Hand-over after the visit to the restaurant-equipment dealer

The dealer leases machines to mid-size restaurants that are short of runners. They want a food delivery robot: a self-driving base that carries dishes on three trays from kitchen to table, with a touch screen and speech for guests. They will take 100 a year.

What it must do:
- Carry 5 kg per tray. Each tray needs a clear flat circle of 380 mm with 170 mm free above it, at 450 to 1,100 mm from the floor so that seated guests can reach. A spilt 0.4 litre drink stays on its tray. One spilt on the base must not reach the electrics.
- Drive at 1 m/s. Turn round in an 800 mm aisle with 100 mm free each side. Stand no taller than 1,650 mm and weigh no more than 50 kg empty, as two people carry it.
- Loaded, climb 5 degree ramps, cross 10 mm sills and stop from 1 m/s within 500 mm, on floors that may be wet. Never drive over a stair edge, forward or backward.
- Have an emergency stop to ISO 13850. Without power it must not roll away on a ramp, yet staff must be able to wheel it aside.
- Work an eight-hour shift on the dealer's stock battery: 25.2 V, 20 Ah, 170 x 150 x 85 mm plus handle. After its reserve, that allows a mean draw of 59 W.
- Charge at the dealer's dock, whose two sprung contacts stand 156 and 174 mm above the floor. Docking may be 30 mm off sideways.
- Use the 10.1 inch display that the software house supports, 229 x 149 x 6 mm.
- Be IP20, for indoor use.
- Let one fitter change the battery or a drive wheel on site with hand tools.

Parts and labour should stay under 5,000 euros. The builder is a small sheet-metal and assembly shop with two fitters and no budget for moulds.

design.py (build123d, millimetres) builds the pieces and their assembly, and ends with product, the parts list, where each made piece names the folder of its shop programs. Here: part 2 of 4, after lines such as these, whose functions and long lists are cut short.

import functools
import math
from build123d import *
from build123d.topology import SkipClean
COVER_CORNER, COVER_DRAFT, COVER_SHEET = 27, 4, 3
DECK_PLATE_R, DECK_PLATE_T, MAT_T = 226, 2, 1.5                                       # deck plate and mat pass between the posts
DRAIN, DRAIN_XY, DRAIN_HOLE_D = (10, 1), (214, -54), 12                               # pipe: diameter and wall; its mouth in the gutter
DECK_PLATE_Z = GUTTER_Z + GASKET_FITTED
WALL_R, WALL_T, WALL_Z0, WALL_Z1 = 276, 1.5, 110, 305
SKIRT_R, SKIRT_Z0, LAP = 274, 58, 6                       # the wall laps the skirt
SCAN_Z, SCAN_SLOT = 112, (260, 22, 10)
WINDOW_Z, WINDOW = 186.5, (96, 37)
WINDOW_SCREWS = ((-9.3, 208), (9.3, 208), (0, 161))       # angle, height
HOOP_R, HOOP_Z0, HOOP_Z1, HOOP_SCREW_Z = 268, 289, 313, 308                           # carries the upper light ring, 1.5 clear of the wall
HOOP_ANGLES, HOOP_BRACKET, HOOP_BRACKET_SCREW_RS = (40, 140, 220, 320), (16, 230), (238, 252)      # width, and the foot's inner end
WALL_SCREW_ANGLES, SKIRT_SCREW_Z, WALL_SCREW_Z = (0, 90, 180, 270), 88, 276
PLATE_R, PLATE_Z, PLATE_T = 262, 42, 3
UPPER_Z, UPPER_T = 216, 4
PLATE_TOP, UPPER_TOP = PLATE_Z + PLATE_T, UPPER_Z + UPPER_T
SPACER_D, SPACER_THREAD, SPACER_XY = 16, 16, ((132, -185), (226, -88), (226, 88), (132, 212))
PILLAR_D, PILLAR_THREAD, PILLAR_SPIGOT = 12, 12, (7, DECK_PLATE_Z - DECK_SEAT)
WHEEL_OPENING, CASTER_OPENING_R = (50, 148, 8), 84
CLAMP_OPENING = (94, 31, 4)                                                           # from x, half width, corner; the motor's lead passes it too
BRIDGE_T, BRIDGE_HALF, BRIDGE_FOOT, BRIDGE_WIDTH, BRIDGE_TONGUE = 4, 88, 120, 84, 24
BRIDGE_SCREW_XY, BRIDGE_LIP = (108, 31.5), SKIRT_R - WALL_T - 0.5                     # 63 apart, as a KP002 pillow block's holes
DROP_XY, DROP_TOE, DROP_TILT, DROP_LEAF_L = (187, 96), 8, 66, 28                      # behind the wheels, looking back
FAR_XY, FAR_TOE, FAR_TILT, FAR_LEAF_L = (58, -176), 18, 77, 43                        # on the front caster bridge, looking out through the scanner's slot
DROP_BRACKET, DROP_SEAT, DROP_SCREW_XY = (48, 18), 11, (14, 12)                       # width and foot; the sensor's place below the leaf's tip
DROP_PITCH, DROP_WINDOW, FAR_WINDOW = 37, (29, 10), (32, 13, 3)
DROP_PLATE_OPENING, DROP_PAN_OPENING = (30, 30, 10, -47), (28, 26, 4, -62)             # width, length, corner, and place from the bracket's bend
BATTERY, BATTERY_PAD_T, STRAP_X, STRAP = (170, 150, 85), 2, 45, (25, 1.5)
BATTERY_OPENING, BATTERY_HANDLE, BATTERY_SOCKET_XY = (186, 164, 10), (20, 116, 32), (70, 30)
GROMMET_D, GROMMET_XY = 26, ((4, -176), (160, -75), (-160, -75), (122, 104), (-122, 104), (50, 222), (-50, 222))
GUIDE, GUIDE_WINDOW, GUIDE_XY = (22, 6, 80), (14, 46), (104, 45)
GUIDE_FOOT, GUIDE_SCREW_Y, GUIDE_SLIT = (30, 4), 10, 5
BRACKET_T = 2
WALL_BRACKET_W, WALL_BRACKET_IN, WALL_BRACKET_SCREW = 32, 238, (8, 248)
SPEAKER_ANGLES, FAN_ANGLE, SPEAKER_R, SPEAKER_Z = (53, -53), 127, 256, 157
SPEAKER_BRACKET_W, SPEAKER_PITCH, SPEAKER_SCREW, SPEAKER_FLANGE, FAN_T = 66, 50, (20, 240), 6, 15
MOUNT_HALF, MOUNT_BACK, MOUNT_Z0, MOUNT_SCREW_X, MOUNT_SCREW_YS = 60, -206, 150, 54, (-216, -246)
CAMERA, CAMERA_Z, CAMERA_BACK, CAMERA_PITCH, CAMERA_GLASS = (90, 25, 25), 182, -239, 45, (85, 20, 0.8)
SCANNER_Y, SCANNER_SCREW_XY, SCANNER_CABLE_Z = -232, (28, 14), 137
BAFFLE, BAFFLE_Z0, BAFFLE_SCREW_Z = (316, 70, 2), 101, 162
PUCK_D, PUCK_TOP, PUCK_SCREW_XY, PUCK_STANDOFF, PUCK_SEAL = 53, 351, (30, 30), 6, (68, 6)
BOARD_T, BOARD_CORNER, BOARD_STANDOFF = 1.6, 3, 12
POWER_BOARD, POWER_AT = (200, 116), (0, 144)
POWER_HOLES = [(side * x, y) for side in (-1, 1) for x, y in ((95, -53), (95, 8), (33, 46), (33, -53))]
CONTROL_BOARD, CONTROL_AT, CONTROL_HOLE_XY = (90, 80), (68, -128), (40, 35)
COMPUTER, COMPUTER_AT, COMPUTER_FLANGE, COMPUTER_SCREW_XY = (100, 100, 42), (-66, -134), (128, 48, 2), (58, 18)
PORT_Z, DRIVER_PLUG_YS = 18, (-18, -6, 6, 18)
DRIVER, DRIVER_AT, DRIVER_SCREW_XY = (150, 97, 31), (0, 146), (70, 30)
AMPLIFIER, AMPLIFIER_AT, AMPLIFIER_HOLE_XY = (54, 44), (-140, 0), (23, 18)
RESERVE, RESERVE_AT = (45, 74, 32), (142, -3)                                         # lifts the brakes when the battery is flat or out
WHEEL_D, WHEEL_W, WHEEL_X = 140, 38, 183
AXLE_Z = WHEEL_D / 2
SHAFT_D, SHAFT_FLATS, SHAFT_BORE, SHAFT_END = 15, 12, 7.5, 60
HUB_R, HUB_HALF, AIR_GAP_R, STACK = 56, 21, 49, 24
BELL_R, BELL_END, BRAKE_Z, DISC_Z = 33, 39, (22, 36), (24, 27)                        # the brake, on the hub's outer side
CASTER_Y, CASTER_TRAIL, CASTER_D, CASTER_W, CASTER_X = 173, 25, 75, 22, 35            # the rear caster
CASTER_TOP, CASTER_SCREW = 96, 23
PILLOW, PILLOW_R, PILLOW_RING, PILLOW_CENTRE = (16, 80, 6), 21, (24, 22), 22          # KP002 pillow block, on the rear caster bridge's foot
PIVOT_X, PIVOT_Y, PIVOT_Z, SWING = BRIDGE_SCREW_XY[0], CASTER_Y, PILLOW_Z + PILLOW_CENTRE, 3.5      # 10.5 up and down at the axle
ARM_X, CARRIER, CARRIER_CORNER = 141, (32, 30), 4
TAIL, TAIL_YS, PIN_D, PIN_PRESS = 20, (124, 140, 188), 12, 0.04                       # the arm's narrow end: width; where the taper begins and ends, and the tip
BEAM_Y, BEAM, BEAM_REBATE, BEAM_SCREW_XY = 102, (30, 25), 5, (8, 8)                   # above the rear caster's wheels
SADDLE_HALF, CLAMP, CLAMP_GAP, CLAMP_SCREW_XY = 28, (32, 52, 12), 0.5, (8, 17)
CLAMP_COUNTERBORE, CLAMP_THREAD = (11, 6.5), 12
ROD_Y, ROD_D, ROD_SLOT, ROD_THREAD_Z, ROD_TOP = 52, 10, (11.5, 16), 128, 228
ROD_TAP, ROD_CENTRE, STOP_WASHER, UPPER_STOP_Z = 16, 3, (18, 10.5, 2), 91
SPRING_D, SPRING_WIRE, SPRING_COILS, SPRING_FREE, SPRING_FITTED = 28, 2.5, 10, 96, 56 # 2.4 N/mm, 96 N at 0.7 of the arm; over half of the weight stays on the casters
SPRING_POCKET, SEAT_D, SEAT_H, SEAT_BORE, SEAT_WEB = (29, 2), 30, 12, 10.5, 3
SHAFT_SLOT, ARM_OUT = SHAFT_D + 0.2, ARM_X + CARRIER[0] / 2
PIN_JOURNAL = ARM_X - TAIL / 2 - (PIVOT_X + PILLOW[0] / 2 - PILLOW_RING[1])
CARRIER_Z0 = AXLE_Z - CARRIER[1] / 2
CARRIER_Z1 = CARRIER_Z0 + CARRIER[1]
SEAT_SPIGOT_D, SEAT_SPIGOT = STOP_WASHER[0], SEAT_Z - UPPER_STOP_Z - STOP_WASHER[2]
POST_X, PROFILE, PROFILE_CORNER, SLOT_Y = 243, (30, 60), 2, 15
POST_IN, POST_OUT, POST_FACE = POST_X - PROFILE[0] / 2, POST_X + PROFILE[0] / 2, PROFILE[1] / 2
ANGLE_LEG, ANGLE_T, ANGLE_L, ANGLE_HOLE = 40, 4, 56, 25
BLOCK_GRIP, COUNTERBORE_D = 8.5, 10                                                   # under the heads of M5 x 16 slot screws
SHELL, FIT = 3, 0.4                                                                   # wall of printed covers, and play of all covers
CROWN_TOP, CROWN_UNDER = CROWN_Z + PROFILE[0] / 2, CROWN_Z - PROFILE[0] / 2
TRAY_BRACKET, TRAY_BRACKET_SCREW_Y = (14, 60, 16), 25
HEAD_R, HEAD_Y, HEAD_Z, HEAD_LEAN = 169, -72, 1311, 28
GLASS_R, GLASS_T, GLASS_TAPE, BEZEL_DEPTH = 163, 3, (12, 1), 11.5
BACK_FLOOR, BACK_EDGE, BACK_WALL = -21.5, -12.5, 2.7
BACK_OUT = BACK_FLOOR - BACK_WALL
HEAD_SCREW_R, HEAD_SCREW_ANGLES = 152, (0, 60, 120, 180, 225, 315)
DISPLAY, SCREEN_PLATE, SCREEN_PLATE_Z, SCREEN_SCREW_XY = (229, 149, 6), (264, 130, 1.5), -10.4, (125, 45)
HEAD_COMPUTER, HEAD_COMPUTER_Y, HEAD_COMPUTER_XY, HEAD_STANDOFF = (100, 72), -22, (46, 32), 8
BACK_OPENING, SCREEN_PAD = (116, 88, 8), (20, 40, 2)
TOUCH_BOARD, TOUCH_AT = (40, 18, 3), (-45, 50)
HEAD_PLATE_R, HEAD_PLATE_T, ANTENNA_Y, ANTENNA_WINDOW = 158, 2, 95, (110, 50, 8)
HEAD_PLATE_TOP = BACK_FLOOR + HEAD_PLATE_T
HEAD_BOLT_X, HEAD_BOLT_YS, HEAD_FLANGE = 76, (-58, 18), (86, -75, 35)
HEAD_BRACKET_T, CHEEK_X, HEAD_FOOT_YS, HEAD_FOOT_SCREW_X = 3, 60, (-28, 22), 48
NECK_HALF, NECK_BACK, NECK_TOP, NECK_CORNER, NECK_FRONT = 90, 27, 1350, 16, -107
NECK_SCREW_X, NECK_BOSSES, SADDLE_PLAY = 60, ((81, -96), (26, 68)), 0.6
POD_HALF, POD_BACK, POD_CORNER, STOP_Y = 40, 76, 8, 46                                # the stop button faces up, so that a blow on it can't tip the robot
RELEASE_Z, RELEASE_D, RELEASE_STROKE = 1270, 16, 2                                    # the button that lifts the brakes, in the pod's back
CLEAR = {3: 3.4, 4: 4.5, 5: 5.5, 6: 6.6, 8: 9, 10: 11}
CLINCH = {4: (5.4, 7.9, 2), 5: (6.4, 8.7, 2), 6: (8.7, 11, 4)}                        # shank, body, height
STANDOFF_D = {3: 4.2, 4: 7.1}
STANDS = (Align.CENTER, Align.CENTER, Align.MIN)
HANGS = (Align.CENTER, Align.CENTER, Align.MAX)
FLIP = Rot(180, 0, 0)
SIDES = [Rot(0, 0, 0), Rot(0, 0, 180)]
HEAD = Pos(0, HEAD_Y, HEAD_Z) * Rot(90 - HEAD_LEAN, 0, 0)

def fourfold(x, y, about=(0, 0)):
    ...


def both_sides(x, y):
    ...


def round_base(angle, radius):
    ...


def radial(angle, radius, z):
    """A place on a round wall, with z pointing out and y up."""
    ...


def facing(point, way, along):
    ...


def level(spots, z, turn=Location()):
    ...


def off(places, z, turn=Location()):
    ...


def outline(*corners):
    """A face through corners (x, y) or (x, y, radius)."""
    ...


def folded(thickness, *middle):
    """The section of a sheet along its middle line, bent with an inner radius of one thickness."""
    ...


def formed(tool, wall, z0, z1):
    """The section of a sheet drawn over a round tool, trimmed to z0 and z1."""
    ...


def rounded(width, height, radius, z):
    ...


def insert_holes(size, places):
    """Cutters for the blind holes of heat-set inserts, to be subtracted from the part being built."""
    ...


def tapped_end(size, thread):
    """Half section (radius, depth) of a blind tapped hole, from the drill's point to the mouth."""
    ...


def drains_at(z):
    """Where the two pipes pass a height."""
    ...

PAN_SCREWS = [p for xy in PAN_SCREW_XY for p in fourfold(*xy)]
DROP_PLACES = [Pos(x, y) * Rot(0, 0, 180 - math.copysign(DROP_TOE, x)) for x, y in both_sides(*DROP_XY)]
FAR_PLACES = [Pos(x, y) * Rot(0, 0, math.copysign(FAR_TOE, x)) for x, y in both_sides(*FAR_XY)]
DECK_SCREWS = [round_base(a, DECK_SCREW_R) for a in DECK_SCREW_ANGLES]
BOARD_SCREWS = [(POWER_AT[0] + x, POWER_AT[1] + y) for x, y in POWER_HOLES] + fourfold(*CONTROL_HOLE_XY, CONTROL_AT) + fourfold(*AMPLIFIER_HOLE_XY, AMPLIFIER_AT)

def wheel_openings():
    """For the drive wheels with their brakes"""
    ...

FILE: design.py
def make_tray_bracket():
    """Its top is at z = 0, and +x lies against the post."""
    with BuildPart() as bracket:
        Box(*TRAY_BRACKET, align=HANGS)
        with Locations(*[facing((-TRAY_BRACKET[0] / 2, y, -TRAY_BRACKET[2] / 2), (-1, 0, 0), (0, 0, 1)) for y in (SLOT_Y, -SLOT_Y)]):
            CounterBoreHole(CLEAR[5] / 2, COUNTERBORE_D / 2, TRAY_BRACKET[0] - BLOCK_GRIP)
        with Locations((0, TRAY_BRACKET_SCREW_Y), (0, -TRAY_BRACKET_SCREW_Y)):
            Hole(4 / 2)
    return bracket.part


# ======== Head and neck

HEAD_SCREWS = [(HEAD_SCREW_R * math.cos(math.radians(a)), HEAD_SCREW_R * math.sin(math.radians(a))) for a in HEAD_SCREW_ANGLES]
HEAD_BOLTS = [(x, y) for x in (HEAD_BOLT_X, -HEAD_BOLT_X) for y in HEAD_BOLT_YS]
HEAD_COMPUTER_SCREWS = fourfold(*HEAD_COMPUTER_XY, about=(0, HEAD_COMPUTER_Y))
BEZEL_INSERTS = [Pos(x, y, HEAD_PLATE_TOP) * FLIP for x, y in HEAD_SCREWS]
SCREEN_INSERTS = [Pos(x, y, SCREEN_PLATE_Z) * FLIP for x, y in fourfold(*SCREEN_SCREW_XY)]
NECK_INSERTS = [Pos(side * x, y, CROWN_UNDER) * FLIP for x, y in NECK_BOSSES for side in (1, -1)]
STOP, RELEASE = Pos(0, STOP_Y, NECK_TOP), facing((0, POD_BACK, RELEASE_Z), (0, 1, 0), (-1, 0, 0))


def make_bezel():
    seat = -GLASS_T - GLASS_TAPE[1]
    lip, rebate, ledge = HEAD_R - BACK_WALL - 0.8, GLASS_R + 1, seat - 2.5
    with BuildPart() as bezel:
        revolve(Plane.XZ * outline((0, seat), (rebate, seat), (rebate, 1, 0.8), (HEAD_R, 1, 4), (HEAD_R, -BEZEL_DEPTH, 1), (lip, -BEZEL_DEPTH),
                                   (lip, BACK_EDGE - 2.5), (lip - 2.5, BACK_EDGE - 2.5), (lip - 2.5, ledge, 2), (0, ledge)), Axis.Z)
        with Locations(*BEZEL_INSERTS):
            Cylinder(5.5, ledge - HEAD_PLATE_TOP + 1, align=HANGS)
        with Locations(*SCREEN_INSERTS):
            Cylinder(4.5, ledge - SCREEN_PLATE_Z + 1, align=HANGS)
        Box(DISPLAY[0] + 2, DISPLAY[1] + 2, 20, mode=Mode.SUBTRACT)
        add(insert_holes(4, BEZEL_INSERTS), mode=Mode.SUBTRACT)
        with Locations(*SCREEN_INSERTS):
            Hole(4 / 2, 10)
    return bezel.part


def make_face_glass():
    with BuildPart() as glass:
        Cylinder(GLASS_R, GLASS_T, align=HANGS)
        chamfer(glass.edges().sort_by(Axis.Z)[-1], 0.4)
    return glass.part


def make_glass_tape():
    """Double-sided foam between glass and bezel"""
    return ring(2 * GLASS_R - 2, 2 * (GLASS_R - 1 - GLASS_TAPE[0]), -GLASS_TAPE[1], 0)


def back_tool():
    side = lambda z: HEAD_R - BACK_WALL + math.tan(math.radians(COVER_DRAFT)) * (z - BACK_EDGE)
    return outline((-20, BACK_FLOOR), (side(BACK_FLOOR), BACK_FLOOR, 6), (side(8), 8), (-20, 8))


def back_opening():
    return rounded(*BACK_OPENING, HEAD_COMPUTER_Y)


def make_head_back():
    with BuildPart() as back:
        revolve(formed(back_tool(), BACK_WALL, BACK_OUT - 1, BACK_EDGE), Axis.Z)
        extrude(back_opening(), BACK_OUT - 1, mode=Mode.SUBTRACT)
        with Locations(*[(x, y, BACK_FLOOR) for x, y in HEAD_SCREWS]):
            Hole(CLEAR[4] / 2, 5)
        with Locations(*[(x, y, BACK_FLOOR) for x, y in HEAD_BOLTS]):
            Hole(CLEAR[5] / 2, 5)
    return back.part


def neck_tower(half, back, corner, inset=0):
    with BuildPart() as tower:
        with Locations((0, back - inset, NECK_TOP - inset)):
            Box(2 * (half - inset), 200, 250, align=(Align.CENTER, Align.MAX, Align.MAX))
        top, rear = tower.faces().sort_by(Axis.Z)[-1], tower.faces().sort_by(Axis.Y)[-1]
        fillet([*top.edges().filter_by(Axis.Y), *rear.edges().group_by(Axis.Z)[1], rear.edges().sort_by(Axis.Z)[-1]], corner - inset)
    return tower.part


def make_neck_cover():
    """A hood over the head bracket, open toward the head and below, with a saddle on the crossbar.
    A pod behind it carries the stop and release buttons, and takes the leads from the crossbar's rear slot"""
    towers = ((NECK_HALF, NECK_BACK, NECK_CORNER), (POD_HALF, POD_BACK, POD_CORNER))
    with BuildPart() as neck:
        add([neck_tower(*tower) for tower in towers])
        with Locations((0, 0, CROWN_TOP + SADDLE_PLAY + SHELL)):
            Box(2 * NECK_HALF, PROFILE[1] + 2 * SHELL, 60, align=HANGS)
        add([neck_tower(*tower, SHELL) for tower in towers], mode=Mode.SUBTRACT)
        with Locations((0, POST_FACE + FIT, CROWN_TOP + SADDLE_PLAY)):
            Box(4 * NECK_HALF, PROFILE[1] + FIT + 1.3, 60, align=(Align.CENTER, Align.MAX, Align.MAX), mode=Mode.SUBTRACT)
        with Locations(*[place * Pos(math.copysign(1.5, place.position.X), 0) for place in NECK_INSERTS[:2]]):
            Box(13, 10, 12, align=HANGS)
        x, y = NECK_BOSSES[1]
        boss = outline((y - 5.5, CROWN_UNDER), (POD_BACK - 1, CROWN_UNDER), (POD_BACK - 1, CROWN_UNDER + 28), (y - 5.5, CROWN_UNDER + 12))
        for side in (1, -1):
            extrude(Plane.YZ.offset(side * x) * boss, 5.5, both=True)
        split(bisect_by=Plane.XY.offset(CROWN_UNDER), keep=Keep.TOP)
        split(bisect_by=Plane(HEAD).offset(BACK_OUT - 0.4), keep=Keep.BOTTOM)
        add(insert_holes(4, NECK_INSERTS), mode=Mode.SUBTRACT)
        with Locations(STOP):
            Hole(22.3 / 2, 5)      # IEC 60947-5-1 panel hole for the stop button
        with Locations(RELEASE):
            Hole((RELEASE_D + 0.2) / 2, 5)      # and for the release button
    return neck.part


def make_neck_floor():
    half = [(NECK_HALF, NECK_FRONT, 2), (NECK_HALF, POST_FACE + SHELL, 1), (POD_HALF, POST_FACE + SHELL), (POD_HALF, POD_BACK, POD_CORNER)]
    with BuildPart() as floor:
        extrude(outline(*half, *[(-x, *rest) for x, *rest in half[::-1]]), -SHELL)
        with Locations(*[(p.position.X, p.position.Y) for p in NECK_INSERTS]):
            Hole(CLEAR[4] / 2)
        with Locations(*fourfold(NECK_SCREW_X, SLOT_Y)):
            Hole(CLEAR[5] / 2)
    return floor.part


# ======== Chassis

SPACERS = [p for xy in SPACER_XY for p in both_sides(*xy)]
RODS = both_sides(ARM_X, ROD_Y)
BRIDGE_SCREWS, PILLOW_SCREWS = [fourfold(*BRIDGE_SCREW_XY, about=(0, y)) for y in (-CASTER_Y, CASTER_Y)]
DROP_FOOT_HOLES = [Pos(*spot) for spot in both_sides(*DROP_SCREW_XY)]
DROP_SCREWS, FAR_SCREWS = [[place * hole for place in places for hole in DROP_FOOT_HOLES] for places in (DROP_PLACES, FAR_PLACES)]
HOOP_BRACKET_SCREWS = [round_base(a, r) for a in HOOP_ANGLES for r in HOOP_BRACKET_SCREW_RS]
STRAP_Y = BATTERY[1] / 2 + STRAP[1] / 2
ANGLE_SCREWS = fourfold(POST_IN - ANGLE_HOLE, SLOT_Y)
VENT_BRACKETS = [Rot(0, 0, a) for a in (*SPEAKER_ANGLES, FAN_ANGLE)]
VENT_BRACKET_SCREWS = [turn * Pos(x, -SPEAKER_SCREW[1]) for turn in VENT_BRACKETS for x in (SPEAKER_SCREW[0], -SPEAKER_SCREW[0])]
WALL_BRACKET_SCREWS = fourfold(*WALL_BRACKET_SCREW)
MOUNT_SCREWS = [(x, y) for x in (MOUNT_SCREW_X, -MOUNT_SCREW_X) for y in MOUNT_SCREW_YS]
GUIDES = [side * Pos(GUIDE_XY[0], y) for side in SIDES for y in (GUIDE_XY[1], -GUIDE_XY[1])]
GUIDE_SCREWS = [guide * Pos(0, y) for guide in GUIDES for y in (GUIDE_SCREW_Y, -GUIDE_SCREW_Y)]
DRIVER_SCREWS, COMPUTER_SCREWS = fourfold(*DRIVER_SCREW_XY, DRIVER_AT), fourfold(*COMPUTER_SCREW_XY, COMPUTER_AT)
UPPER_THREADS = VENT_BRACKET_SCREWS + WALL_BRACKET_SCREWS + HOOP_BRACKET_SCREWS + DRIVER_SCREWS + COMPUTER_SCREWS + GUIDE_SCREWS


def make_base_plate():
    with BuildPart() as plate:
        with BuildSketch():
            Circle(PLATE_R)
            add(wheel_openings(), mode=Mode.SUBTRACT)
            with Locations(*[side * Pos((CLAMP_OPENING[0] + WHEEL_X) / 2, 0) for side in SIDES]):
                RectangleRounded(WHEEL_X - CLAMP_OPENING[0], 2 * CLAMP_OPENING[1], CLAMP_OPENING[2], mode=Mode.SUBTRACT)
            with Locations((0, CASTER_Y + 50), (0, -CASTER_Y - 50)):
                SlotCenterToCenter(100, 2 * CASTER_OPENING_R, rotation=90, mode=Mode.SUBTRACT)
            add([place * rounded(*DROP_PLATE_OPENING) for place in DROP_PLACES], mode=Mode.SUBTRACT)
            with Locations(*fourfold(STRAP_X, STRAP_Y)):
                SlotOverall(STRAP[0] + 5, 4, mode=Mode.SUBTRACT)
        extrude(amount=PLATE_T)
        for d, spots in ((CLEAR[6], SPACERS + RODS), (CLEAR[8], fourfold(POST_X, SLOT_Y)), (CLINCH[6][0], BRIDGE_SCREWS + PILLOW_SCREWS),
                         (STANDOFF_D[4], PAN_SCREWS), (4, DROP_SCREWS), (DRAIN_HOLE_D, drains_at(PLATE_Z + PLATE_T / 2))):
            with Locations(*spots):
                Hole(d / 2)
    return plate.part


def make_upper_plate():
    with BuildPart() as plate:
        with BuildSketch():
            Circle(PLATE_R)
            RectangleRounded(*BATTERY_OPENING, mode=Mode.SUBTRACT)
            with Locations((POST_X + 10, 0), (-POST_X - 10, 0)):
                RectangleRounded(PROFILE[0] + 22, PROFILE[1] + 2, 2, mode=Mode.SUBTRACT)
        extrude(amount=UPPER_T)
        for d, spots in ((CLEAR[6], SPACERS), (CLEAR[10], RODS), (GROMMET_D, GROMMET_XY), (CLINCH[5][0], ANGLE_SCREWS), (STANDOFF_D[3], BOARD_SCREWS),
                         (CLEAR[4], DECK_SCREWS + MOUNT_SCREWS), (4, UPPER_THREADS), (DRAIN_HOLE_D, drains_at(UPPER_Z + UPPER_T / 2))):
            with Locations(*spots):
                Hole(d / 2)
    return plate.part


def column_section(d, length, size, thread, spigot=None):
    """Half section of a round bar with a tapped hole in each end; spigot: diameter and length of a step at the top."""
    hole, tip = tapped_end(size, thread), (spigot[0] if spigot else d) / 2
    step = [(d / 2, length - spigot[1]), (tip, length - spigot[1])] if spigot else []
    return outline(*hole, (d / 2 - 0.5, 0), (d / 2, 0.5), *step, (tip, length - 0.5), (tip - 0.5, length), *[(r, length - z) for r, z in hole[::-1]])


def make_spacer():
    with BuildPart() as spacer:
        revolve(Plane.XZ * column_section(SPACER_D, UPPER_Z - PLATE_TOP, 6, SPACER_THREAD), Axis.Z)
    return spacer.part


def make_deck_pillar():
    """The deck ring lies on its shoulder, and the deck plate on its spigot."""
    with BuildPart() as pillar:
        revolve(Plane.XZ * column_section(PILLAR_D, DECK_PLATE_Z - UPPER_TOP, 4, PILLAR_THREAD, PILLAR_SPIGOT), Axis.Z)
    return pillar.part


def make_caster_bridge():
    """Drawn over the front opening, where it carries the far drop sensors too; its tongue takes the skirt's screw."""
    t, top, foot = BRIDGE_T, CASTER_TOP + BRIDGE_T / 2, PLATE_TOP + BRIDGE_T / 2
    leg, lip = BRIDGE_HALF + t / 2, t / 2 - BRIDGE_LIP
    with BuildPart() as bridge:
        hat = folded(t, (-BRIDGE_FOOT, foot), (-leg, foot), (-leg, top), (leg, top), (leg, foot), (BRIDGE_FOOT, foot))
        extrude(Plane.XZ.offset(CASTER_Y) * hat, BRIDGE_WIDTH / 2, both=True)
        extrude(Plane.YZ * folded(t, (-CASTER_Y, top), (lip, top), (lip, SKIRT_SCREW_Z - 9)), BRIDGE_TONGUE / 2, both=True)
        with Locations(*fourfold(*BRIDGE_SCREW_XY, about=(0, -CASTER_Y)), *fourfold(CASTER_SCREW, CASTER_SCREW, about=(0, -CASTER_Y))):
            Hole(CLEAR[6] / 2)
        with Locations(*FAR_SCREWS):
            Hole(4 / 2)
        with Locations(radial(0, BRIDGE_LIP, SKIRT_SCREW_Z)):
            Hole(CLINCH[4][0] / 2, t)
    return bridge.part


ANGLE_HOLES = [place for y in (SLOT_Y, -SLOT_Y) for place in (Pos(ANGLE_HOLE, y, ANGLE_T), facing((ANGLE_T, y, ANGLE_HOLE), (1, 0, 0), (0, 0, 1)))]


def make_post_angle():
    """Stock angle 40 x 40 x 4, with its heel on the y axis."""
    with BuildPart() as angle:
        extrude(Plane.XZ * outline((0, 0), (ANGLE_LEG, 0), (ANGLE_LEG, ANGLE_T), (ANGLE_T, ANGLE_T), (ANGLE_T, ANGLE_LEG), (0, ANGLE_LEG)), ANGLE_L / 2, both=True)
        with Locations(*ANGLE_HOLES):
            Hole(CLEAR[5] / 2, ANGLE_T)
    return angle.part


def on_leaf(tilt, along):
    """A place on the back of a drop bracket's leaf; the sensor looks along its -z."""
    return Pos(0, 0, BRACKET_T / 2) * Rot(-tilt, 0, 0) * Pos(0, -along, BRACKET_T / 2)


def sensor_holes(seat):
    return [seat * Pos(x, 0) for x in (DROP_PITCH / 2, -DROP_PITCH / 2)]


DROP_SENSOR, FAR_SENSOR = on_leaf(DROP_TILT, DROP_LEAF_L - DROP_SEAT), on_leaf(FAR_TILT, FAR_LEAF_L - DROP_SEAT)
DROP_BRACKETS, FAR_BRACKETS = level(DROP_PLACES, PLATE_TOP), level(FAR_PLACES, CASTER_TOP + BRIDGE_T)


def sensor_bracket(tilt, leaf):
    """Aims a drop sensor at the floor, toward -y."""
    t, (width, foot), seat = BRACKET_T, DROP_BRACKET, on_leaf(tilt, leaf - DROP_SEAT)
    tip = (on_leaf(tilt, leaf) * Pos(0, 0, -t / 2)).position
    with BuildPart() as bracket:
        extrude(Plane.YZ * folded(t, (foot, t / 2), (0, t / 2), (tip.Y, tip.Z)), width / 2, both=True)
        extrude(seat * rounded(*DROP_WINDOW, 1, 0), -t, mode=Mode.SUBTRACT)
        with Locations(*sensor_holes(seat)):
            Hole(3 / 2, t)
        with Locations(*off(DROP_FOOT_HOLES, t)):
            Hole(CLEAR[4] / 2, t)
    return bracket.part


def make_drop_bracket():
    """Its sensor's spot lies 90 behind the caster that leads in reverse, just outboard of the tyre."""
    return sensor_bracket(DROP_TILT, DROP_LEAF_L)


def make_far_drop_bracket():
    """Its sensor's spot lies 570 ahead of the front caster, and 35 outboard of the tyre."""
    return sensor_bracket(FAR_TILT, FAR_LEAF_L)


WALL_BRACKET_R = WALL_R - WALL_T - 0.5


def make_wall_bracket():
    t = BRACKET_T
    with BuildPart() as bracket:
        section = folded(t, (-WALL_BRACKET_IN, UPPER_TOP + t / 2), (t / 2 - WALL_BRACKET_R, UPPER_TOP + t / 2), (t / 2 - WALL_BRACKET_R, WALL_SCREW_Z + 10))
        extrude(Plane.YZ * section, WALL_BRACKET_W / 2, both=True)
        with Locations(*[(x, y, UPPER_TOP) for x, y in WALL_BRACKET_SCREWS[2:]]):
            Hole(CLEAR[4] / 2)
        with Locations(radial(0, WALL_BRACKET_R, WALL_SCREW_Z)):
            Hole(CLINCH[4][0] / 2, t)
    return bracket.part


HOOP_BRACKET_R = HOOP_R - WALL_T - 0.15
HOOP_THREAD = radial(0, HOOP_BRACKET_R, HOOP_SCREW_Z)

def make_hoop_bracket():
    t, (width, inner) = BRACKET_T, HOOP_BRACKET
    with BuildPart() as bracket:
        section = folded(t, (-inner, UPPER_TOP + t / 2), (t / 2 - HOOP_BRACKET_R, UPPER_TOP + t / 2), (t / 2 - HOOP_BRACKET_R, HOOP_Z1))
        extrude(Plane.YZ * section, width / 2, both=True)
        with Locations(*[(0, -r, UPPER_TOP) for r in HOOP_BRACKET_SCREW_RS]):
            Hole(CLEAR[4] / 2)
        with Locations(HOOP_THREAD):
            Hole(3 / 2, t)
    return bracket.part


def wall_block(outer_r, height):
    """Fills the gap between a post and the wall, and takes the wall's screw."""
    face = outer_r - WALL_T - FIT
    with BuildPart() as block:
        Cylinder(face, height)
        with Locations((POST_OUT, 0)):
            Box(20, PROFILE[1] - 8, height, align=(Align.MIN, Align.CENTER, Align.CENTER), mode=Mode.INTERSECT)
        with Locations(*[facing((POST_OUT + 20, y, 0), (1, 0, 0), (0, 0, 1)) for y in (SLOT_Y, -SLOT_Y)]):
            CounterBoreHole(CLEAR[5] / 2, COUNTERBORE_D / 2, 20 - BLOCK_GRIP, 20)
        add(insert_holes(4, [radial(90, face, 0)]), mode=Mode.SUBTRACT)
    return block.part


def make_skirt_block():
    return wall_block(SKIRT_R, 16)


def make_wall_block():
    return wall_block(WALL_R, 24)


VENT_FACE = radial(0, SPEAKER_R, SPEAKER_Z)
VENT_SCREWS = fourfold(SPEAKER_PITCH / 2, SPEAKER_PITCH / 2)


def make_vent_bracket():
    """Hangs a speaker or the fan behind the vent band."""
    t = BRACKET_T
    with BuildPart() as bracket:
        section = folded(t, (10 - SPEAKER_SCREW[1], UPPER_Z - t / 2), (-SPEAKER_R - t / 2, UPPER_Z - t / 2), (-SPEAKER_R - t / 2, SPEAKER_Z - SPEAKER_BRACKET_W / 2))
        extrude(Plane.YZ * section, SPEAKER_BRACKET_W / 2, both=True)
        with Locations(*[(x, -SPEAKER_SCREW[1], UPPER_Z) for x in (SPEAKER_SCREW[0], -SPEAKER_SCREW[0])]):
            Hole(CLEAR[4] / 2, t)
        with Locations(VENT_FACE):
            Hole(27, 2 * t)
            with Locations(*VENT_SCREWS):
                Hole(CLEAR[4] / 2, 2 * t)
    return bracket.part


MOUNT_R = SKIRT_R - WALL_T - FIT
MOUNT_TOP_INSERTS = [Pos(x, y, UPPER_Z) for x, y in MOUNT_SCREWS]
MOUNT_FACE_INSERTS = [radial(a, MOUNT_R, z) for a, z in WINDOW_SCREWS]
SCANNER_INSERTS = [Pos(x, y, MOUNT_Z0) * FLIP for x, y in fourfold(*SCANNER_SCREW_XY, about=(0, SCANNER_Y))]
BAFFLE_INSERTS = [facing((x, MOUNT_BACK, BAFFLE_SCREW_Z), (0, 1, 0), (1, 0, 0)) for x in (MOUNT_SCREW_X, -MOUNT_SCREW_X)]
CAMERA_SCREWS = [facing((x, CAMERA_BACK + SHELL, CAMERA_Z), (0, 1, 0), (1, 0, 0)) for x in (CAMERA_PITCH / 2, -CAMERA_PITCH / 2)]


def make_sensor_mount():
    """Holds the depth camera behind the window, and the scanner upside down behind the slot."""
    with BuildPart() as mount:
        with Locations((0, MOUNT_BACK, MOUNT_Z0)):
            Box(2 * MOUNT_HALF, 80, UPPER_Z - MOUNT_Z0, align=(Align.CENTER, Align.MAX, Align.MIN))
        Cylinder(MOUNT_R, UPPER_Z, align=STANDS, mode=Mode.INTERSECT)
        with Locations((0, CAMERA_BACK + SHELL, MOUNT_Z0 + 9)):
            Box(WINDOW[0], 50, 70, align=(Align.CENTER, Align.MIN, Align.MIN), mode=Mode.SUBTRACT)
        extrude(Plane.XZ.offset(-CAMERA_BACK) * rounded(WINDOW[0], WINDOW[1] + 1, None, WINDOW_Z), 40, mode=Mode.SUBTRACT)
        with Locations(*CAMERA_SCREWS):
            Hole(CLEAR[3] / 2, 5)
        with Locations(radial(0, -CAMERA_BACK, CAMERA_Z)):
            Hole(8, 5)
        with Locations(*[(x, y, UPPER_Z) for x, y in WALL_BRACKET_SCREWS[2:]]):
            Hole(3, 2)      # room for the tips of the wall bracket's screws
        add(insert_holes(4, MOUNT_TOP_INSERTS) + insert_holes(3, MOUNT_FACE_INSERTS + SCANNER_INSERTS + BAFFLE_INSERTS), mode=Mode.SUBTRACT)
    return mount.part


def make_scanner_baffle():
    """A black screen behind the slot, which keeps light and fingers from the inside; drawn flat, with y as the height."""
    with BuildPart() as baffle:
        extrude(rounded(*BAFFLE[:2], 5, BAFFLE_Z0 + BAFFLE[1] / 2), BAFFLE[2])
        with Locations((MOUNT_SCREW_X, BAFFLE_SCREW_Z), (-MOUNT_SCREW_X, BAFFLE_SCREW_Z)):
            Hole(CLEAR[3] / 2)
        with Locations((0, SCANNER_CABLE_Z)):
            Hole(5)
        beam = (FAR_BRACKETS[0] * FAR_SENSOR).z_axis
        spot = beam.position + beam.direction * (MOUNT_BACK + BAFFLE[2] / 2 - beam.position.Y) / beam.direction.Y
        with BuildSketch():
            with Locations(*both_sides(spot.X, spot.Z)):      # the far drop sensors look through these
                RectangleRounded(*FAR_WINDOW)
        extrude(amount=BAFFLE[2], mode=Mode.SUBTRACT)
    return baffle.part


def make_harness_guide():
    """Holds cables beside the way by which the battery lifts out; they are laid in through the slit, on +x."""
    width, thickness, height = GUIDE
    with BuildPart() as guide:
        with BuildSketch():
            RectangleRounded(width, GUIDE_FOOT[0], 4)
        extrude(amount=GUIDE_FOOT[1])
        with BuildSketch(Plane.XZ):
            add(outline((-width / 2, 0), (width / 2, 0), (width / 2, height, 7), (-width / 2, height, 7)))
            with Locations((0, height - (width - GUIDE_WINDOW[0] + GUIDE_WINDOW[1]) / 2)):
                RectangleRounded(*GUIDE_WINDOW, 3, mode=Mode.SUBTRACT)
                with Locations((width / 2 - 2, 0)):
                    Rectangle(12, GUIDE_SLIT, rotation=30, mode=Mode.SUBTRACT)
        extrude(amount=thickness / 2, both=True)
        with Locations((0, GUIDE_SCREW_Y), (0, -GUIDE_SCREW_Y)):
            Hole(CLEAR[4] / 2)
    return guide.part


def make_battery_pad():
    with BuildPart() as pad:
        with BuildSketch():
            RectangleRounded(BATTERY[0] - 4, BATTERY[1] - 8, 5)
        extrude(amount=BATTERY_PAD_T)
    return pad.part


def circuit_board(size, holes):
    with BuildPart() as board:
        with BuildSketch():
            RectangleRounded(*size, BOARD_CORNER)
        extrude(amount=BOARD_T)
        with Locations(*holes):
            Hole(1.6)
    return board.part


def make_power_board():
    return circuit_board(POWER_BOARD, POWER_HOLES)


def make_controller_board():
    return circuit_board(CONTROL_BOARD, fourfold(*CONTROL_HOLE_XY))


# ======== Suspension

def make_guide_rod():
    """Carries the spring seat and the stops; it passes the carrier with room all round."""
    r, top = ROD_D / 2, ROD_TOP - PLATE_TOP
    with BuildPart() as rod:
        revolve(Plane.XZ * outline(*tapped_end(6, ROD_TAP), (r - 0.5, 0), (r, 0.5), (r, top - 1), (r - 1, top),
                                   (ROD_CENTRE / 2, top), (0, top - ROD_CENTRE / 2 / math.tan(math.radians(30)))), Axis.Z)      # a centre hole in the top
    return rod.part


def make_spring_seat():
    """A knurled nut that sets the preload; its spigot guides the spring and is the upper stop."""
    r, spigot, bore = SEAT_D / 2, SEAT_SPIGOT_D / 2, SEAT_BORE / 2
    cone = (bore - ROD_D / 2) * math.tan(math.radians(20))
    with BuildPart() as seat:
        revolve(Plane.XZ * outline((bore, -SEAT_SPIGOT), (spigot - 1, -SEAT_SPIGOT), (spigot, 1 - SEAT_SPIGOT), (spigot, 0), (r - 0.5, 0), (r, 0.5), (r, SEAT_H - 0.5),
                                   (r - 0.5, SEAT_H), (ROD_D / 2, SEAT_H), (ROD_D / 2, cone - SEAT_WEB), (bore, -SEAT_WEB)), Axis.Z)
    return seat.part


def ring(outer_d, inner_d, z0, z1):
    with BuildPart() as tube:
        with Locations((0, 0, z0)):
            Cylinder(outer_d / 2, z1 - z0, align=STANDS)
        Hole(inner_d / 2)
    return tube.part


def make_spring():
    return ring(SPRING_D, SPRING_D - 2 * SPRING_WIRE, 0, SPRING_FITTED)


def make_stop_washer():
    return ring(*STOP_WASHER[:2], 0, STOP_WASHER[2])


SADDLE_Z = CLAMP_GAP - SHAFT_FLATS / 2
SADDLE, PIN_SEAT = Pos(0, 0, AXLE_Z), facing((TAIL / 2, PIVOT_Y, PIVOT_Z), (1, 0, 0), (0, 1, 0))


def carrier_outline(grown=0):
    (taper, neck, tip), wide, narrow = TAIL_YS, CARRIER[0] / 2, TAIL / 2
    half = [(wide, -SADDLE_HALF, CARRIER_CORNER), (wide, taper, 10), (narrow, neck, 10), (narrow, tip, CARRIER_CORNER)]
    with BuildSketch() as arm:
        add(outline(*half, *[(-x, *rest) for x, *rest in half[::-1]]))
        if grown:
            offset(amount=grown)
    return arm.sketch


def rod_slot():
    return Pos(0, ROD_Y) * Rot(0, 0, 90) * rounded(*ROD_SLOT[::-1], None, 0)


def make_wheel_carrier():
    """A leading arm. The motor comes in from below: one flat of its shaft bears in the slot, and the other stands proud for the clamp."""
    with BuildPart() as carrier:
        extrude(Pos(0, 0, CARRIER_Z0) * carrier_outline(), CARRIER[1])
        for half, roof in ((SADDLE_HALF, SADDLE_Z), (SHAFT_SLOT / 2, SHAFT_FLATS / 2)):
            with Locations(SADDLE * Pos(0, 0, roof)):
                Box(2 * CARRIER[0], 2 * half, CARRIER[1], align=HANGS, mode=Mode.SUBTRACT)
        hole = Solid.revolve((Plane.XZ * outline((0, 0), *tapped_end(6, CLAMP_THREAD))).face(), 360, Axis.Z)
        with Locations(*level(fourfold(*CLAMP_SCREW_XY), AXLE_Z + SADDLE_Z), *level(fourfold(*BEAM_SCREW_XY, about=(0, BEAM_Y)), CARRIER_Z1, FLIP)):
            add(hole, mode=Mode.SUBTRACT)
        extrude(rod_slot(), CARRIER_Z1, mode=Mode.SUBTRACT)
        with Locations((0, ROD_Y, CARRIER_Z1)):
            Hole(SPRING_POCKET[0] / 2, SPRING_POCKET[1])
        with Locations(PIN_SEAT):
            Hole(PIN_D / 2)
    return carrier.part


def make_pivot_pin():
    """Its shoulder is at z = 0: the spigot is pressed into a carrier's tail, and the journal lies in a pillow block."""
    spigot, journal = (PIN_D + PIN_PRESS) / 2, SHAFT_D / 2
    with BuildPart() as pin:
        revolve(Plane.XZ * outline((0, -PIN_JOURNAL), (journal - 0.5, -PIN_JOURNAL), (journal, 0.5 - PIN_JOURNAL), (journal, 0), (spigot, 0),
                                   (spigot, TAIL - 0.5), (spigot - 0.5, TAIL), (0, TAIL)), Axis.Z)
    return pin.part


BEAM_SCREWS = [p for x in (ARM_X, -ARM_X) for p in fourfold(*BEAM_SCREW_XY, about=(x, 0))]


def make_cross_beam():
    """Lies on both carriers, at z = 0. Its shoulders hold them parallel, and it is the anti-roll bar too."""
    with BuildPart() as beam:
        with Locations((0, 0, -BEAM_REBATE)):
            Box(2 * ARM_OUT, *BEAM, align=STANDS)
        with Locations(*both_sides(ARM_X, 0)):
            Box(CARRIER[0], BEAM[0], BEAM_REBATE, align=HANGS, mode=Mode.SUBTRACT)
        with Locations(*BEAM_SCREWS):
            Hole(CLEAR[6] / 2)
    return beam.part


def make_shaft_clamp():
    """The face at z = 0 lies on the shaft's flat."""
    with BuildPart() as clamp:
        Box(*CLAMP, align=STANDS)
        with Locations(*[(x, y, CLAMP[2]) for x, y in fourfold(*CLAMP_SCREW_XY)]):
            CounterBoreHole(CLEAR[6] / 2, CLAMP_COUNTERBORE[0] / 2, CLAMP_COUNTERBORE[1])
    return clamp.part


# ======== Inside the head

def make_head_bracket():
    """A U on the crossbar; the cheeks' slanted edges turn outward and carry the head."""
    t, (wide, y0, y1), (front, back) = HEAD_BRACKET_T, HEAD_FLANGE, HEAD_FOOT_YS
    cheek, foot_z, seat = CHEEK_X + t / 2, CROWN_TOP + t / 2, BACK_OUT - t / 2
    low, high = [(HEAD * Pos(0, y, BACK_OUT - 2 * t)).position for y in (y0, y1)]
    root = CROWN_TOP + 2 * t
    with BuildPart() as bracket:
        extrude(Plane.YZ.offset(CHEEK_X) * outline((front, root), (back, root), (back, root + 25), (high.Y, high.Z), (low.Y, low.Z)), t)
        extrude(HEAD * (Plane.XZ.offset(-y1) * folded(t, (cheek, BACK_OUT - 2 * t - 1), (cheek, seat), (wide, seat))), y1 - y0, dir=-Plane(HEAD).y_dir)
        mirror(about=Plane.YZ)
        extrude(Plane.XZ.offset(-back) * folded(t, (-cheek, root + t), (-cheek, foot_z), (cheek, foot_z), (cheek, root + t)), back - front, dir=(0, -1, 0))
        with Locations(*[(x, y, root) for x, y in fourfold(HEAD_FOOT_SCREW_X, SLOT_Y)]):
            Hole(CLEAR[5] / 2, 2 * t)
        with Locations(*[HEAD * Pos(x, y, BACK_OUT) for x, y in HEAD_BOLTS]):
            Hole(CLINCH[5][0] / 2, t)
    return bracket.part


def make_head_plate():
    """Lies in the head's back, and carries a hand's push from the bezel to the bracket."""
    with BuildPart() as plate:
        with BuildSketch():
            Circle(HEAD_PLATE_R)
            add([back_opening(), rounded(*ANTENNA_WINDOW, ANTENNA_Y)], mode=Mode.SUBTRACT)
        extrude(amount=HEAD_PLATE_T)
        for size, spots in ((4, HEAD_SCREWS), (5, HEAD_BOLTS)):
            with Locations(*spots):
                Hole(CLEAR[size] / 2)
    return plate.part


def make_screen_plate():
    with BuildPart() as plate:
        with BuildSketch():
            RectangleRounded(*SCREEN_PLATE[:2], 12)
            with Locations((0, 38)):
                SlotOverall(40, 14, mode=Mode.SUBTRACT)
        extrude(amount=-SCREEN_PLATE[2])
        with Locations(*fourfold(*SCREEN_SCREW_XY)):
            Hole(CLEAR[3] / 2)
        with Locations(*HEAD_COMPUTER_SCREWS):
            Hole(STANDOFF_D[3] / 2)
    return plate.part


def make_screen_pad():
    """Foam, squeezed from 2 to 1.4 between display and plate."""
    with BuildPart() as pad:
        Box(*SCREEN_PAD, align=HANGS)
    return pad.part


# ======== Bought units

def make_motor_stator():
    """5.5 inch hub servo motor, about the wheel's middle, z outward: hollow shaft with flats, and a stack of 18 teeth"""
    with BuildPart() as stator:
        revolve(Plane.XZ * outline((SHAFT_BORE / 2, -SHAFT_END), (SHAFT_D / 2 - 0.5, -SHAFT_END), (SHAFT_D / 2, 0.5 - SHAFT_END), (SHAFT_D / 2, -9), (9.5, -9), (9.5, -2),
                                   (27, -2), (27, -STACK / 2), (32, -STACK / 2), (32, STACK / 2), (27, STACK / 2), (27, 2), (9.5, 2), (9.5, 9), (SHAFT_D / 2, 9),
                                   (SHAFT_D / 2, BRAKE_Z[1]), (0, BRAKE_Z[1]), (0, 0), (SHAFT_BORE / 2, 0)), Axis.Z)
        with BuildSketch() as teeth:
            Circle(AIR_GAP_R - 0.5)
            Circle(31, mode=Mode.SUBTRACT)
            with PolarLocations(39, 18, 10):
                Rectangle(14, 7, mode=Mode.SUBTRACT)
            with PolarLocations(AIR_GAP_R - 2, 18, 10):
                Rectangle(6, 2.5, mode=Mode.SUBTRACT)
        extrude(amount=STACK / 2, both=True)
        with Locations(*[side * Pos(0, SHAFT_FLATS / 2, -SHAFT_END) for side in SIDES]):
            Box(SHAFT_D, 5, SHAFT_END - (WHEEL_X - ARM_OUT), align=(Align.CENTER, Align.MIN, Align.MIN), mode=Mode.SUBTRACT)
    return stator.part


def make_motor_winding():
    with BuildPart() as winding:
        with PolarLocations(39, 18, 10):
            Box(13, 6.6, STACK + 2)
        with Locations((0, 0, STACK / 2), (0, 0, -STACK / 2 - 4)):
            add(ring(91, 65, 0, 4))
    return winding.part


def make_motor_rotor():
    """The hub's shell, its two bearing seats and the bell over the brake"""
    rim, wall, bore = AIR_GAP_R + 3, HUB_HALF - 3, SHAFT_D / 2 + 0.5
    half = [(rim, wall), (20, wall), (20, 9), (16, 9), (16, wall), (14, wall), (14, wall + 0.5), (bore, wall + 0.5), (bore, HUB_HALF),
            (HUB_R - 6, HUB_HALF, 1), (HUB_R - 4, WHEEL_W / 2), (HUB_R, WHEEL_W / 2)]
    with BuildPart() as hub:
        revolve(Plane.XZ * outline(*half, *[(r, -z, *rest) for r, z, *rest in half[::-1]]), Axis.Z)
        revolve(Plane.XZ * outline((0, BELL_END), (BELL_R, BELL_END, 3), (BELL_R, HUB_HALF), (BELL_R - 2, HUB_HALF), (BELL_R - 2, BELL_END - 2), (0, BELL_END - 2)), Axis.Z)
    return hub.part


def make_motor_brake():
    """Fast on the shaft: its springs clamp the disc until its coil draws the armature back"""
    with BuildPart() as brake:
        add(ring(2 * BELL_R - 8, SHAFT_D, *BRAKE_Z))
        add(ring(2 * BELL_R, 34, *DISC_Z), mode=Mode.SUBTRACT)
    return brake.part


def make_brake_disc():
    """Splined into the hub's bell"""
    return ring(2 * BELL_R - 4, 36, DISC_Z[0] + 0.1, DISC_Z[1] - 0.1)


def make_motor_magnets():
    """Twenty magnets on their ring"""
    with BuildPart() as magnets:
        add(ring(2 * AIR_GAP_R + 6, 2 * AIR_GAP_R, -STACK / 2, STACK / 2))
        with PolarLocations(AIR_GAP_R, 20):
            Box(4, 1.5, STACK, mode=Mode.SUBTRACT)
    return magnets.part


def make_motor_encoder():
    """Reads a pole ring on the bearing boss"""
    return ring(48, 19, -7.5, -5.5)


def make_bearing_inner():
    return ring(20.4, SHAFT_D, 0, 9)      # 6002-2RS


def make_bearing_outer():
    return ring(32, 20.6, 0, 9)


def make_tyre():
    half = WHEEL_W / 2
    with BuildPart() as tyre:
        revolve(Plane.XZ * outline((HUB_R, -half), (AXLE_Z, -half, 3), (AXLE_Z, half, 3), (HUB_R, half)), Axis.Z)
    return tyre.part


PILLOW_SET_SCREW = Pos(PILLOW[0] / 2 + 3 - PILLOW_RING[1], 0, SHAFT_D / 2 + 4)


def make_pillow_block():
    """KP002 housing with the self-aligning bearing's outer ring, about the shaft's axis, x"""
    with BuildPart() as housing:
        Cylinder(PILLOW_R, PILLOW[0], rotation=(0, 90, 0))
        with Locations((0, 0, -PILLOW_CENTRE)):
            Box(*PILLOW, align=STANDS)
            Box(PILLOW[0], 2 * PILLOW_R, PILLOW_CENTRE, align=STANDS)
        Cylinder(PILLOW_RING[0] / 2 + 0.1, PILLOW[0], rotation=(0, 90, 0), mode=Mode.SUBTRACT)
        with Locations((0, BRIDGE_SCREW_XY[1]), (0, -BRIDGE_SCREW_XY[1])):
            Hole(7 / 2)
    return housing.part


def make_pillow_ring():
    """The bearing's inner ring, whose long side takes the set screw"""
    with BuildPart() as inner:
        with Locations(Pos(PILLOW[0] / 2, 0) * Rot(0, -90, 0)):
            add(ring(PILLOW_RING[0], SHAFT_D + 0.04, 0, PILLOW_RING[1]))
        with Locations(PILLOW_SET_SCREW):
            Cylinder(4 / 2, 10, mode=Mode.SUBTRACT)
    return inner.part


def make_caster_plate():
    with BuildPart() as plate:
        with BuildSketch():
            RectangleRounded(60, 60, 6)
        extrude(amount=-6)
        Cylinder(24, 11, align=HANGS)
        Cylinder(6, 20, align=HANGS)
        with Locations(*fourfold(CASTER_SCREW, CASTER_SCREW)):
            Hole(6 / 2)
    return plate.part


def make_caster_fork():
    """Swivel race, one leg between the wheels, and the axle; the wheels trail toward +y"""
    axle = CASTER_D / 2 - CASTER_TOP
    with BuildPart() as fork:
        with Locations((0, 0, -11)):
            Cylinder(26, 7, align=HANGS)
        extrude(Plane.YZ * outline((-20, -17), (20, -17), (CASTER_TRAIL + 14, axle - 12, 10), (CASTER_TRAIL - 18, axle - 12, 10)), 9, both=True)
        with Locations((0, CASTER_TRAIL, axle)):
            Cylinder(9, 2 * CASTER_X - CASTER_W - 0.4, rotation=(0, 90, 0))
            Cylinder(5, 2 * CASTER_X + CASTER_W - 4, rotation=(0, 90, 0))
        with Locations(*[(x * (CASTER_X + CASTER_W / 2 - 1.9), CASTER_TRAIL, axle) for x in (1, -1)]):
            Cylinder(8, 3.4, rotation=(0, 90, 0))
        Cylinder(6.05, 20.5, align=HANGS, mode=Mode.SUBTRACT)
    return fork.part


def make_caster_wheel():
    r, half = CASTER_D / 2, CASTER_W / 2
    with BuildPart() as wheel:
        side = [(5.05, half - 3.8), (12, half - 3.8), (12, half), (15, half), (16, half - 4), (r - 11, half - 4), (r - 10, half), (r, half, 3)]
        revolve(Plane.XZ * outline(*side, *[(x, -z, *rest) for x, z, *rest in side[:1:-1]], (5.05, -half)), Axis.Z)
    return wheel.part


def make_battery():
    """With a carrying handle, an XT60 socket on -x and the gauge's data socket on +x"""
    (width, length, height), (x, y) = BATTERY_HANDLE, BATTERY_SOCKET_XY
    with BuildPart() as battery:
        Box(*BATTERY, align=STANDS)
        fillet(battery.edges().filter_by(Axis.X), 5)
        bail = folded(6, (-length / 2, BATTERY[2]), (-length / 2, BATTERY[2] + height), (length / 2, BATTERY[2] + height), (length / 2, BATTERY[2]))
        extrude(Plane.YZ * bail, width / 2, both=True)
        with Locations((-x, y, BATTERY[2]), (x, y, BATTERY[2])):
            Box(10, 18, 8, align=STANDS)
    return battery.part


def make_reserve_battery():
    """Twenty AAA cells in three layers"""
    with BuildPart() as battery:
        Box(*RESERVE, align=STANDS)
    return battery.part


def make_battery_strap():
    """Hook-and-loop webbing round the battery and under the plate"""
    top, t = PLATE_TOP + BATTERY_PAD_T + BATTERY[2], STRAP[1]
    loop = lambda g: outline((-BATTERY[1] / 2 - g, PLATE_Z - g, 0.5 + g), (BATTERY[1] / 2 + g, PLATE_Z - g, 0.5 + g), (BATTERY[1] / 2 + g, top + g, 5 + g), (-BATTERY[1] / 2 - g, top + g, 5 + g))
    with BuildPart() as strap:
        extrude(Plane.YZ * loop(t), STRAP[0] / 2, both=True)
        extrude(Plane.YZ * loop(0), STRAP[0] / 2, both=True, mode=Mode.SUBTRACT)
    return strap.part


def make_motor_driver():
    """Its back is at z = 0; plugs on both ends of the case"""
    with BuildPart() as driver:
        Box(DRIVER[0], DRIVER[1] - 27, 2, align=STANDS)
        Box(DRIVER[0] - 24, *DRIVER[1:], align=STANDS)
        with Locations(*[(x, y, DRIVER[2] / 2 + 3) for x in (DRIVER[0] / 2 - 12, 12 - DRIVER[0] / 2) for y in DRIVER_PLUG_YS]):
            Box(14, 10, 12)
        with Locations(*fourfold(*DRIVER_SCREW_XY)):
            Hole(CLEAR[4] / 2)
    return driver.part


COMPUTER_PORTS = {name: 13 * (k - 3) for k, name in enumerate(("supply", "audio", "head", "controller", "deck lidar", "front lidar", "camera"))}


def make_computer():
    """Finned case on a flange, with its sockets toward +y"""
    with BuildPart() as computer:
        Box(*COMPUTER, align=STANDS)
        fillet(computer.edges().filter_by(Axis.Z), 5)
        with Locations((0, 0, COMPUTER[2])):
            with GridLocations(8, 0, 11, 1):
                Box(4, COMPUTER[1], 8, align=HANGS, mode=Mode.SUBTRACT)
        with Locations(*[(x, COMPUTER[1] / 2, PORT_Z) for x in COMPUTER_PORTS.values()]):
            Box(11, 6, 8)
        Box(*COMPUTER_FLANGE, rotation=(0, 0, 90), align=STANDS)
        with Locations(*fourfold(*COMPUTER_SCREW_XY[::-1])):
            Hole(CLEAR[4] / 2)
    return computer.part


def module(size, holes):
    """A bought circuit board with a heat sink and two rows of sockets"""
    with BuildPart() as board:
        add(circuit_board(size, fourfold(*holes)))
        with Locations((0, 0, BOARD_T)):
            Box(size[0] / 3, size[1] / 3, 9, align=STANDS)
            with Locations((0, size[1] / 2 - 4), (0, 4 - size[1] / 2)):
                Box(size[0] - 24, 6, 7, align=STANDS)
    return board.part


def make_amplifier():
    return module(AMPLIFIER, AMPLIFIER_HOLE_XY)


def make_head_computer():
    return module(HEAD_COMPUTER, HEAD_COMPUTER_XY)


def make_display():
    with BuildPart() as display:
        Box(*DISPLAY, align=HANGS)
    return display.part


def make_touch_controller():
    with BuildPart() as board:
        Box(*TOUCH_BOARD, align=HANGS)
    return board.part


def make_antenna():
    with BuildPart() as antenna:
        Box(70, 14, 1, align=STANDS)
    return antenna.part


def make_speaker():
    """Its face is at z = 0"""
    with BuildPart() as speaker:
        with BuildSketch():
            RectangleRounded(60, 60, 5)
        extrude(amount=-SPEAKER_FLANGE)
        revolve(Plane.XZ * outline((0, -SPEAKER_FLANGE), (26, -SPEAKER_FLANGE), (17, -17), (19, -17), (19, -27), (0, -27)), Axis.Z)
        revolve(Plane.XZ * outline((0, 0), (25, 0), (8, -9), (0, -6)), Axis.Z, mode=Mode.SUBTRACT)
        with Locations(*VENT_SCREWS):
            Hole(CLEAR[4] / 2)
    return speaker.part


def make_fan():
    """Its face is at z = 0"""
    with BuildPart() as fan:
        with BuildSketch():
            RectangleRounded(60, 60, 5)
            Circle(28, mode=Mode.SUBTRACT)
            Circle(12)
            with PolarLocations(20, 7):
                Rectangle(19, 4, rotation=20)
        extrude(amount=-FAN_T)
        with Locations(*VENT_SCREWS):
            Hole(CLEAR[4] / 2)
    return fan.part


def rangefinder(height):
    """Looks along -z"""
    with BuildPart() as sensor:
        with BuildSketch():
            SlotOverall(DROP_PITCH + 7.5, 7.5)
        extrude(amount=1.5)
        Box(29.5, height, 7, align=STANDS)
        Box(DROP_WINDOW[0] - 2, DROP_WINDOW[1] - 2, 6, align=HANGS)
        with Locations((0, 0, 7)):
            Box(10, 6, 4, align=STANDS)
        with Locations(*sensor_holes(Pos())):
            Hole(1.6)
    return sensor.part


def make_drop_sensor():
    return rangefinder(13)


def make_far_drop_sensor():
    return rangefinder(19)


def make_depth_camera():
    """Its back is at z = 0."""
    with BuildPart() as camera:
        with BuildSketch():
            SlotOverall(*CAMERA[:2])
        extrude(amount=CAMERA[2])
        fillet(camera.edges().group_by(Axis.Z)[-1], 1.5)
        extrude(Pos(0, 0, CAMERA[2]) * rounded(*CAMERA_GLASS[:2], None, 0), -CAMERA_GLASS[2], mode=Mode.SUBTRACT)
        with Locations((CAMERA_PITCH / 2, 0), (-CAMERA_PITCH / 2, 0)):
            Cylinder(3 / 2, 5, align=STANDS, mode=Mode.SUBTRACT)
    return camera.part


def make_camera_glass():
    """The camera's dark front, inside its bright rim, with the lenses."""
    with BuildPart() as glass:
        extrude(rounded(*CAMERA_GLASS[:2], None, 0), -CAMERA_GLASS[2])
        with Locations((-29, 0), (-14, 0), (7, 0), (29, 0)):
            Hole(3.5, 0.4)
    return glass.part


def make_front_lidar():
    """Its foot is at z = 0."""
    height = MOUNT_Z0 - SCAN_Z + 10
    with BuildPart() as lidar:
        with BuildSketch():
            RectangleRounded(2 * SCANNER_SCREW_XY[0] + 10, 46, 5)
        extrude(amount=3)
        revolve(Plane.XZ * outline((0, 0), (23, 0), (23, 24, 1), (21, 24), (21, height, 3), (0, height)), Axis.Z)
        with Locations(*both_sides(27, -5.5)):      # a stay on each side of the head, with two screws
            Box(10, 7, height, align=STANDS)
            with Locations(*[facing((0, 3.5, height - z), (0, 1, 0), (1, 0, 0)) for z in (4, 15)]):
                Cylinder(2.5, 1.5, align=STANDS)
        with Locations(*fourfold(*SCANNER_SCREW_XY)):
            Hole(CLEAR[3] / 2)
    return lidar.part


PUCK_Z = DECK_PLATE_Z + DECK_PLATE_T - PUCK_STANDOFF


def make_deck_lidar():
    """The top of its flange is at z = 0; flange and body"""
    with BuildPart() as lidar:
        with BuildSketch():
            RectangleRounded(2 * PUCK_SCREW_XY[0] + 10, 2 * PUCK_SCREW_XY[1] + 10, 5)
        extrude(amount=-3)
        revolve(Plane.XZ * outline((0, -20), (29, -20, 2), (29, 0), (PUCK_D / 2, 0), (PUCK_D / 2, PUCK_TOP - PUCK_Z, 3), (0, PUCK_TOP - PUCK_Z)), Axis.Z)
        with Locations(*fourfold(*PUCK_SCREW_XY)):
            Hole(CLEAR[3] / 2)
    return lidar.part


def make_stop_switch():
    """22 mm stop switch with two break contacts; the panel's face is at z = 0"""
    with BuildPart() as switch:
        revolve(Plane.XZ * outline((0, -40), (10.9, -40), (10.9, -12), (11, -12), (11, 0), (20, 0), (20, 2), (14, 3), (14, 10), (7.05, 10), (7.05, -6), (0, -6)), Axis.Z)
    return switch.part


def make_stop_switch_nut():
    return ring(29, 22, -SHELL - 6, -SHELL)


def make_stop_button():
    with BuildPart() as button:
        revolve(Plane.XZ * outline((0, -2), (7, -2), (7, 15), (20, 15, 1), (20, 24, 4), (0, 28)), Axis.Z)
    return button.part


def make_release_switch():
    """16 mm push button with one make contact; the panel's face is at z = 0"""
    r = RELEASE_D / 2
    with BuildPart() as switch:
        revolve(Plane.XZ * outline((0, -22), (r - 0.1, -22), (r - 0.1, -10), (r, -10), (r, 0), (r + 1.5, 0), (r + 1.5, 1), (r - 1, 2), (6.05, 2), (6.05, -6), (0, -6)), Axis.Z)
    return switch.part


def make_release_switch_nut():
    return ring(RELEASE_D + 5, RELEASE_D, -SHELL - 4, -SHELL)

def make_release_button():
    """Level with its rim, so that a knock doesn't press it"""
    with BuildPart() as button:
        revolve(Plane.XZ * outline((0, RELEASE_STROKE - 6), (6, RELEASE_STROKE - 6), (6, 2, 0.5), (0, 2)), Axis.Z)
    return button.part


def make_power_switch():
    """Snap-in rocker"""
    with BuildPart() as switch:
        Box(21, 15, 2, align=STANDS)
        Box(19, 12.7, 11, align=HANGS)
        Box(7.8, 4.8, 17.1, align=HANGS)
        extrude(Plane.XZ * outline((-8.3, 2), (8.3, 2), (8.3, 5.1), (-8.3, 3.1)), 5, both=True)
    return switch.part
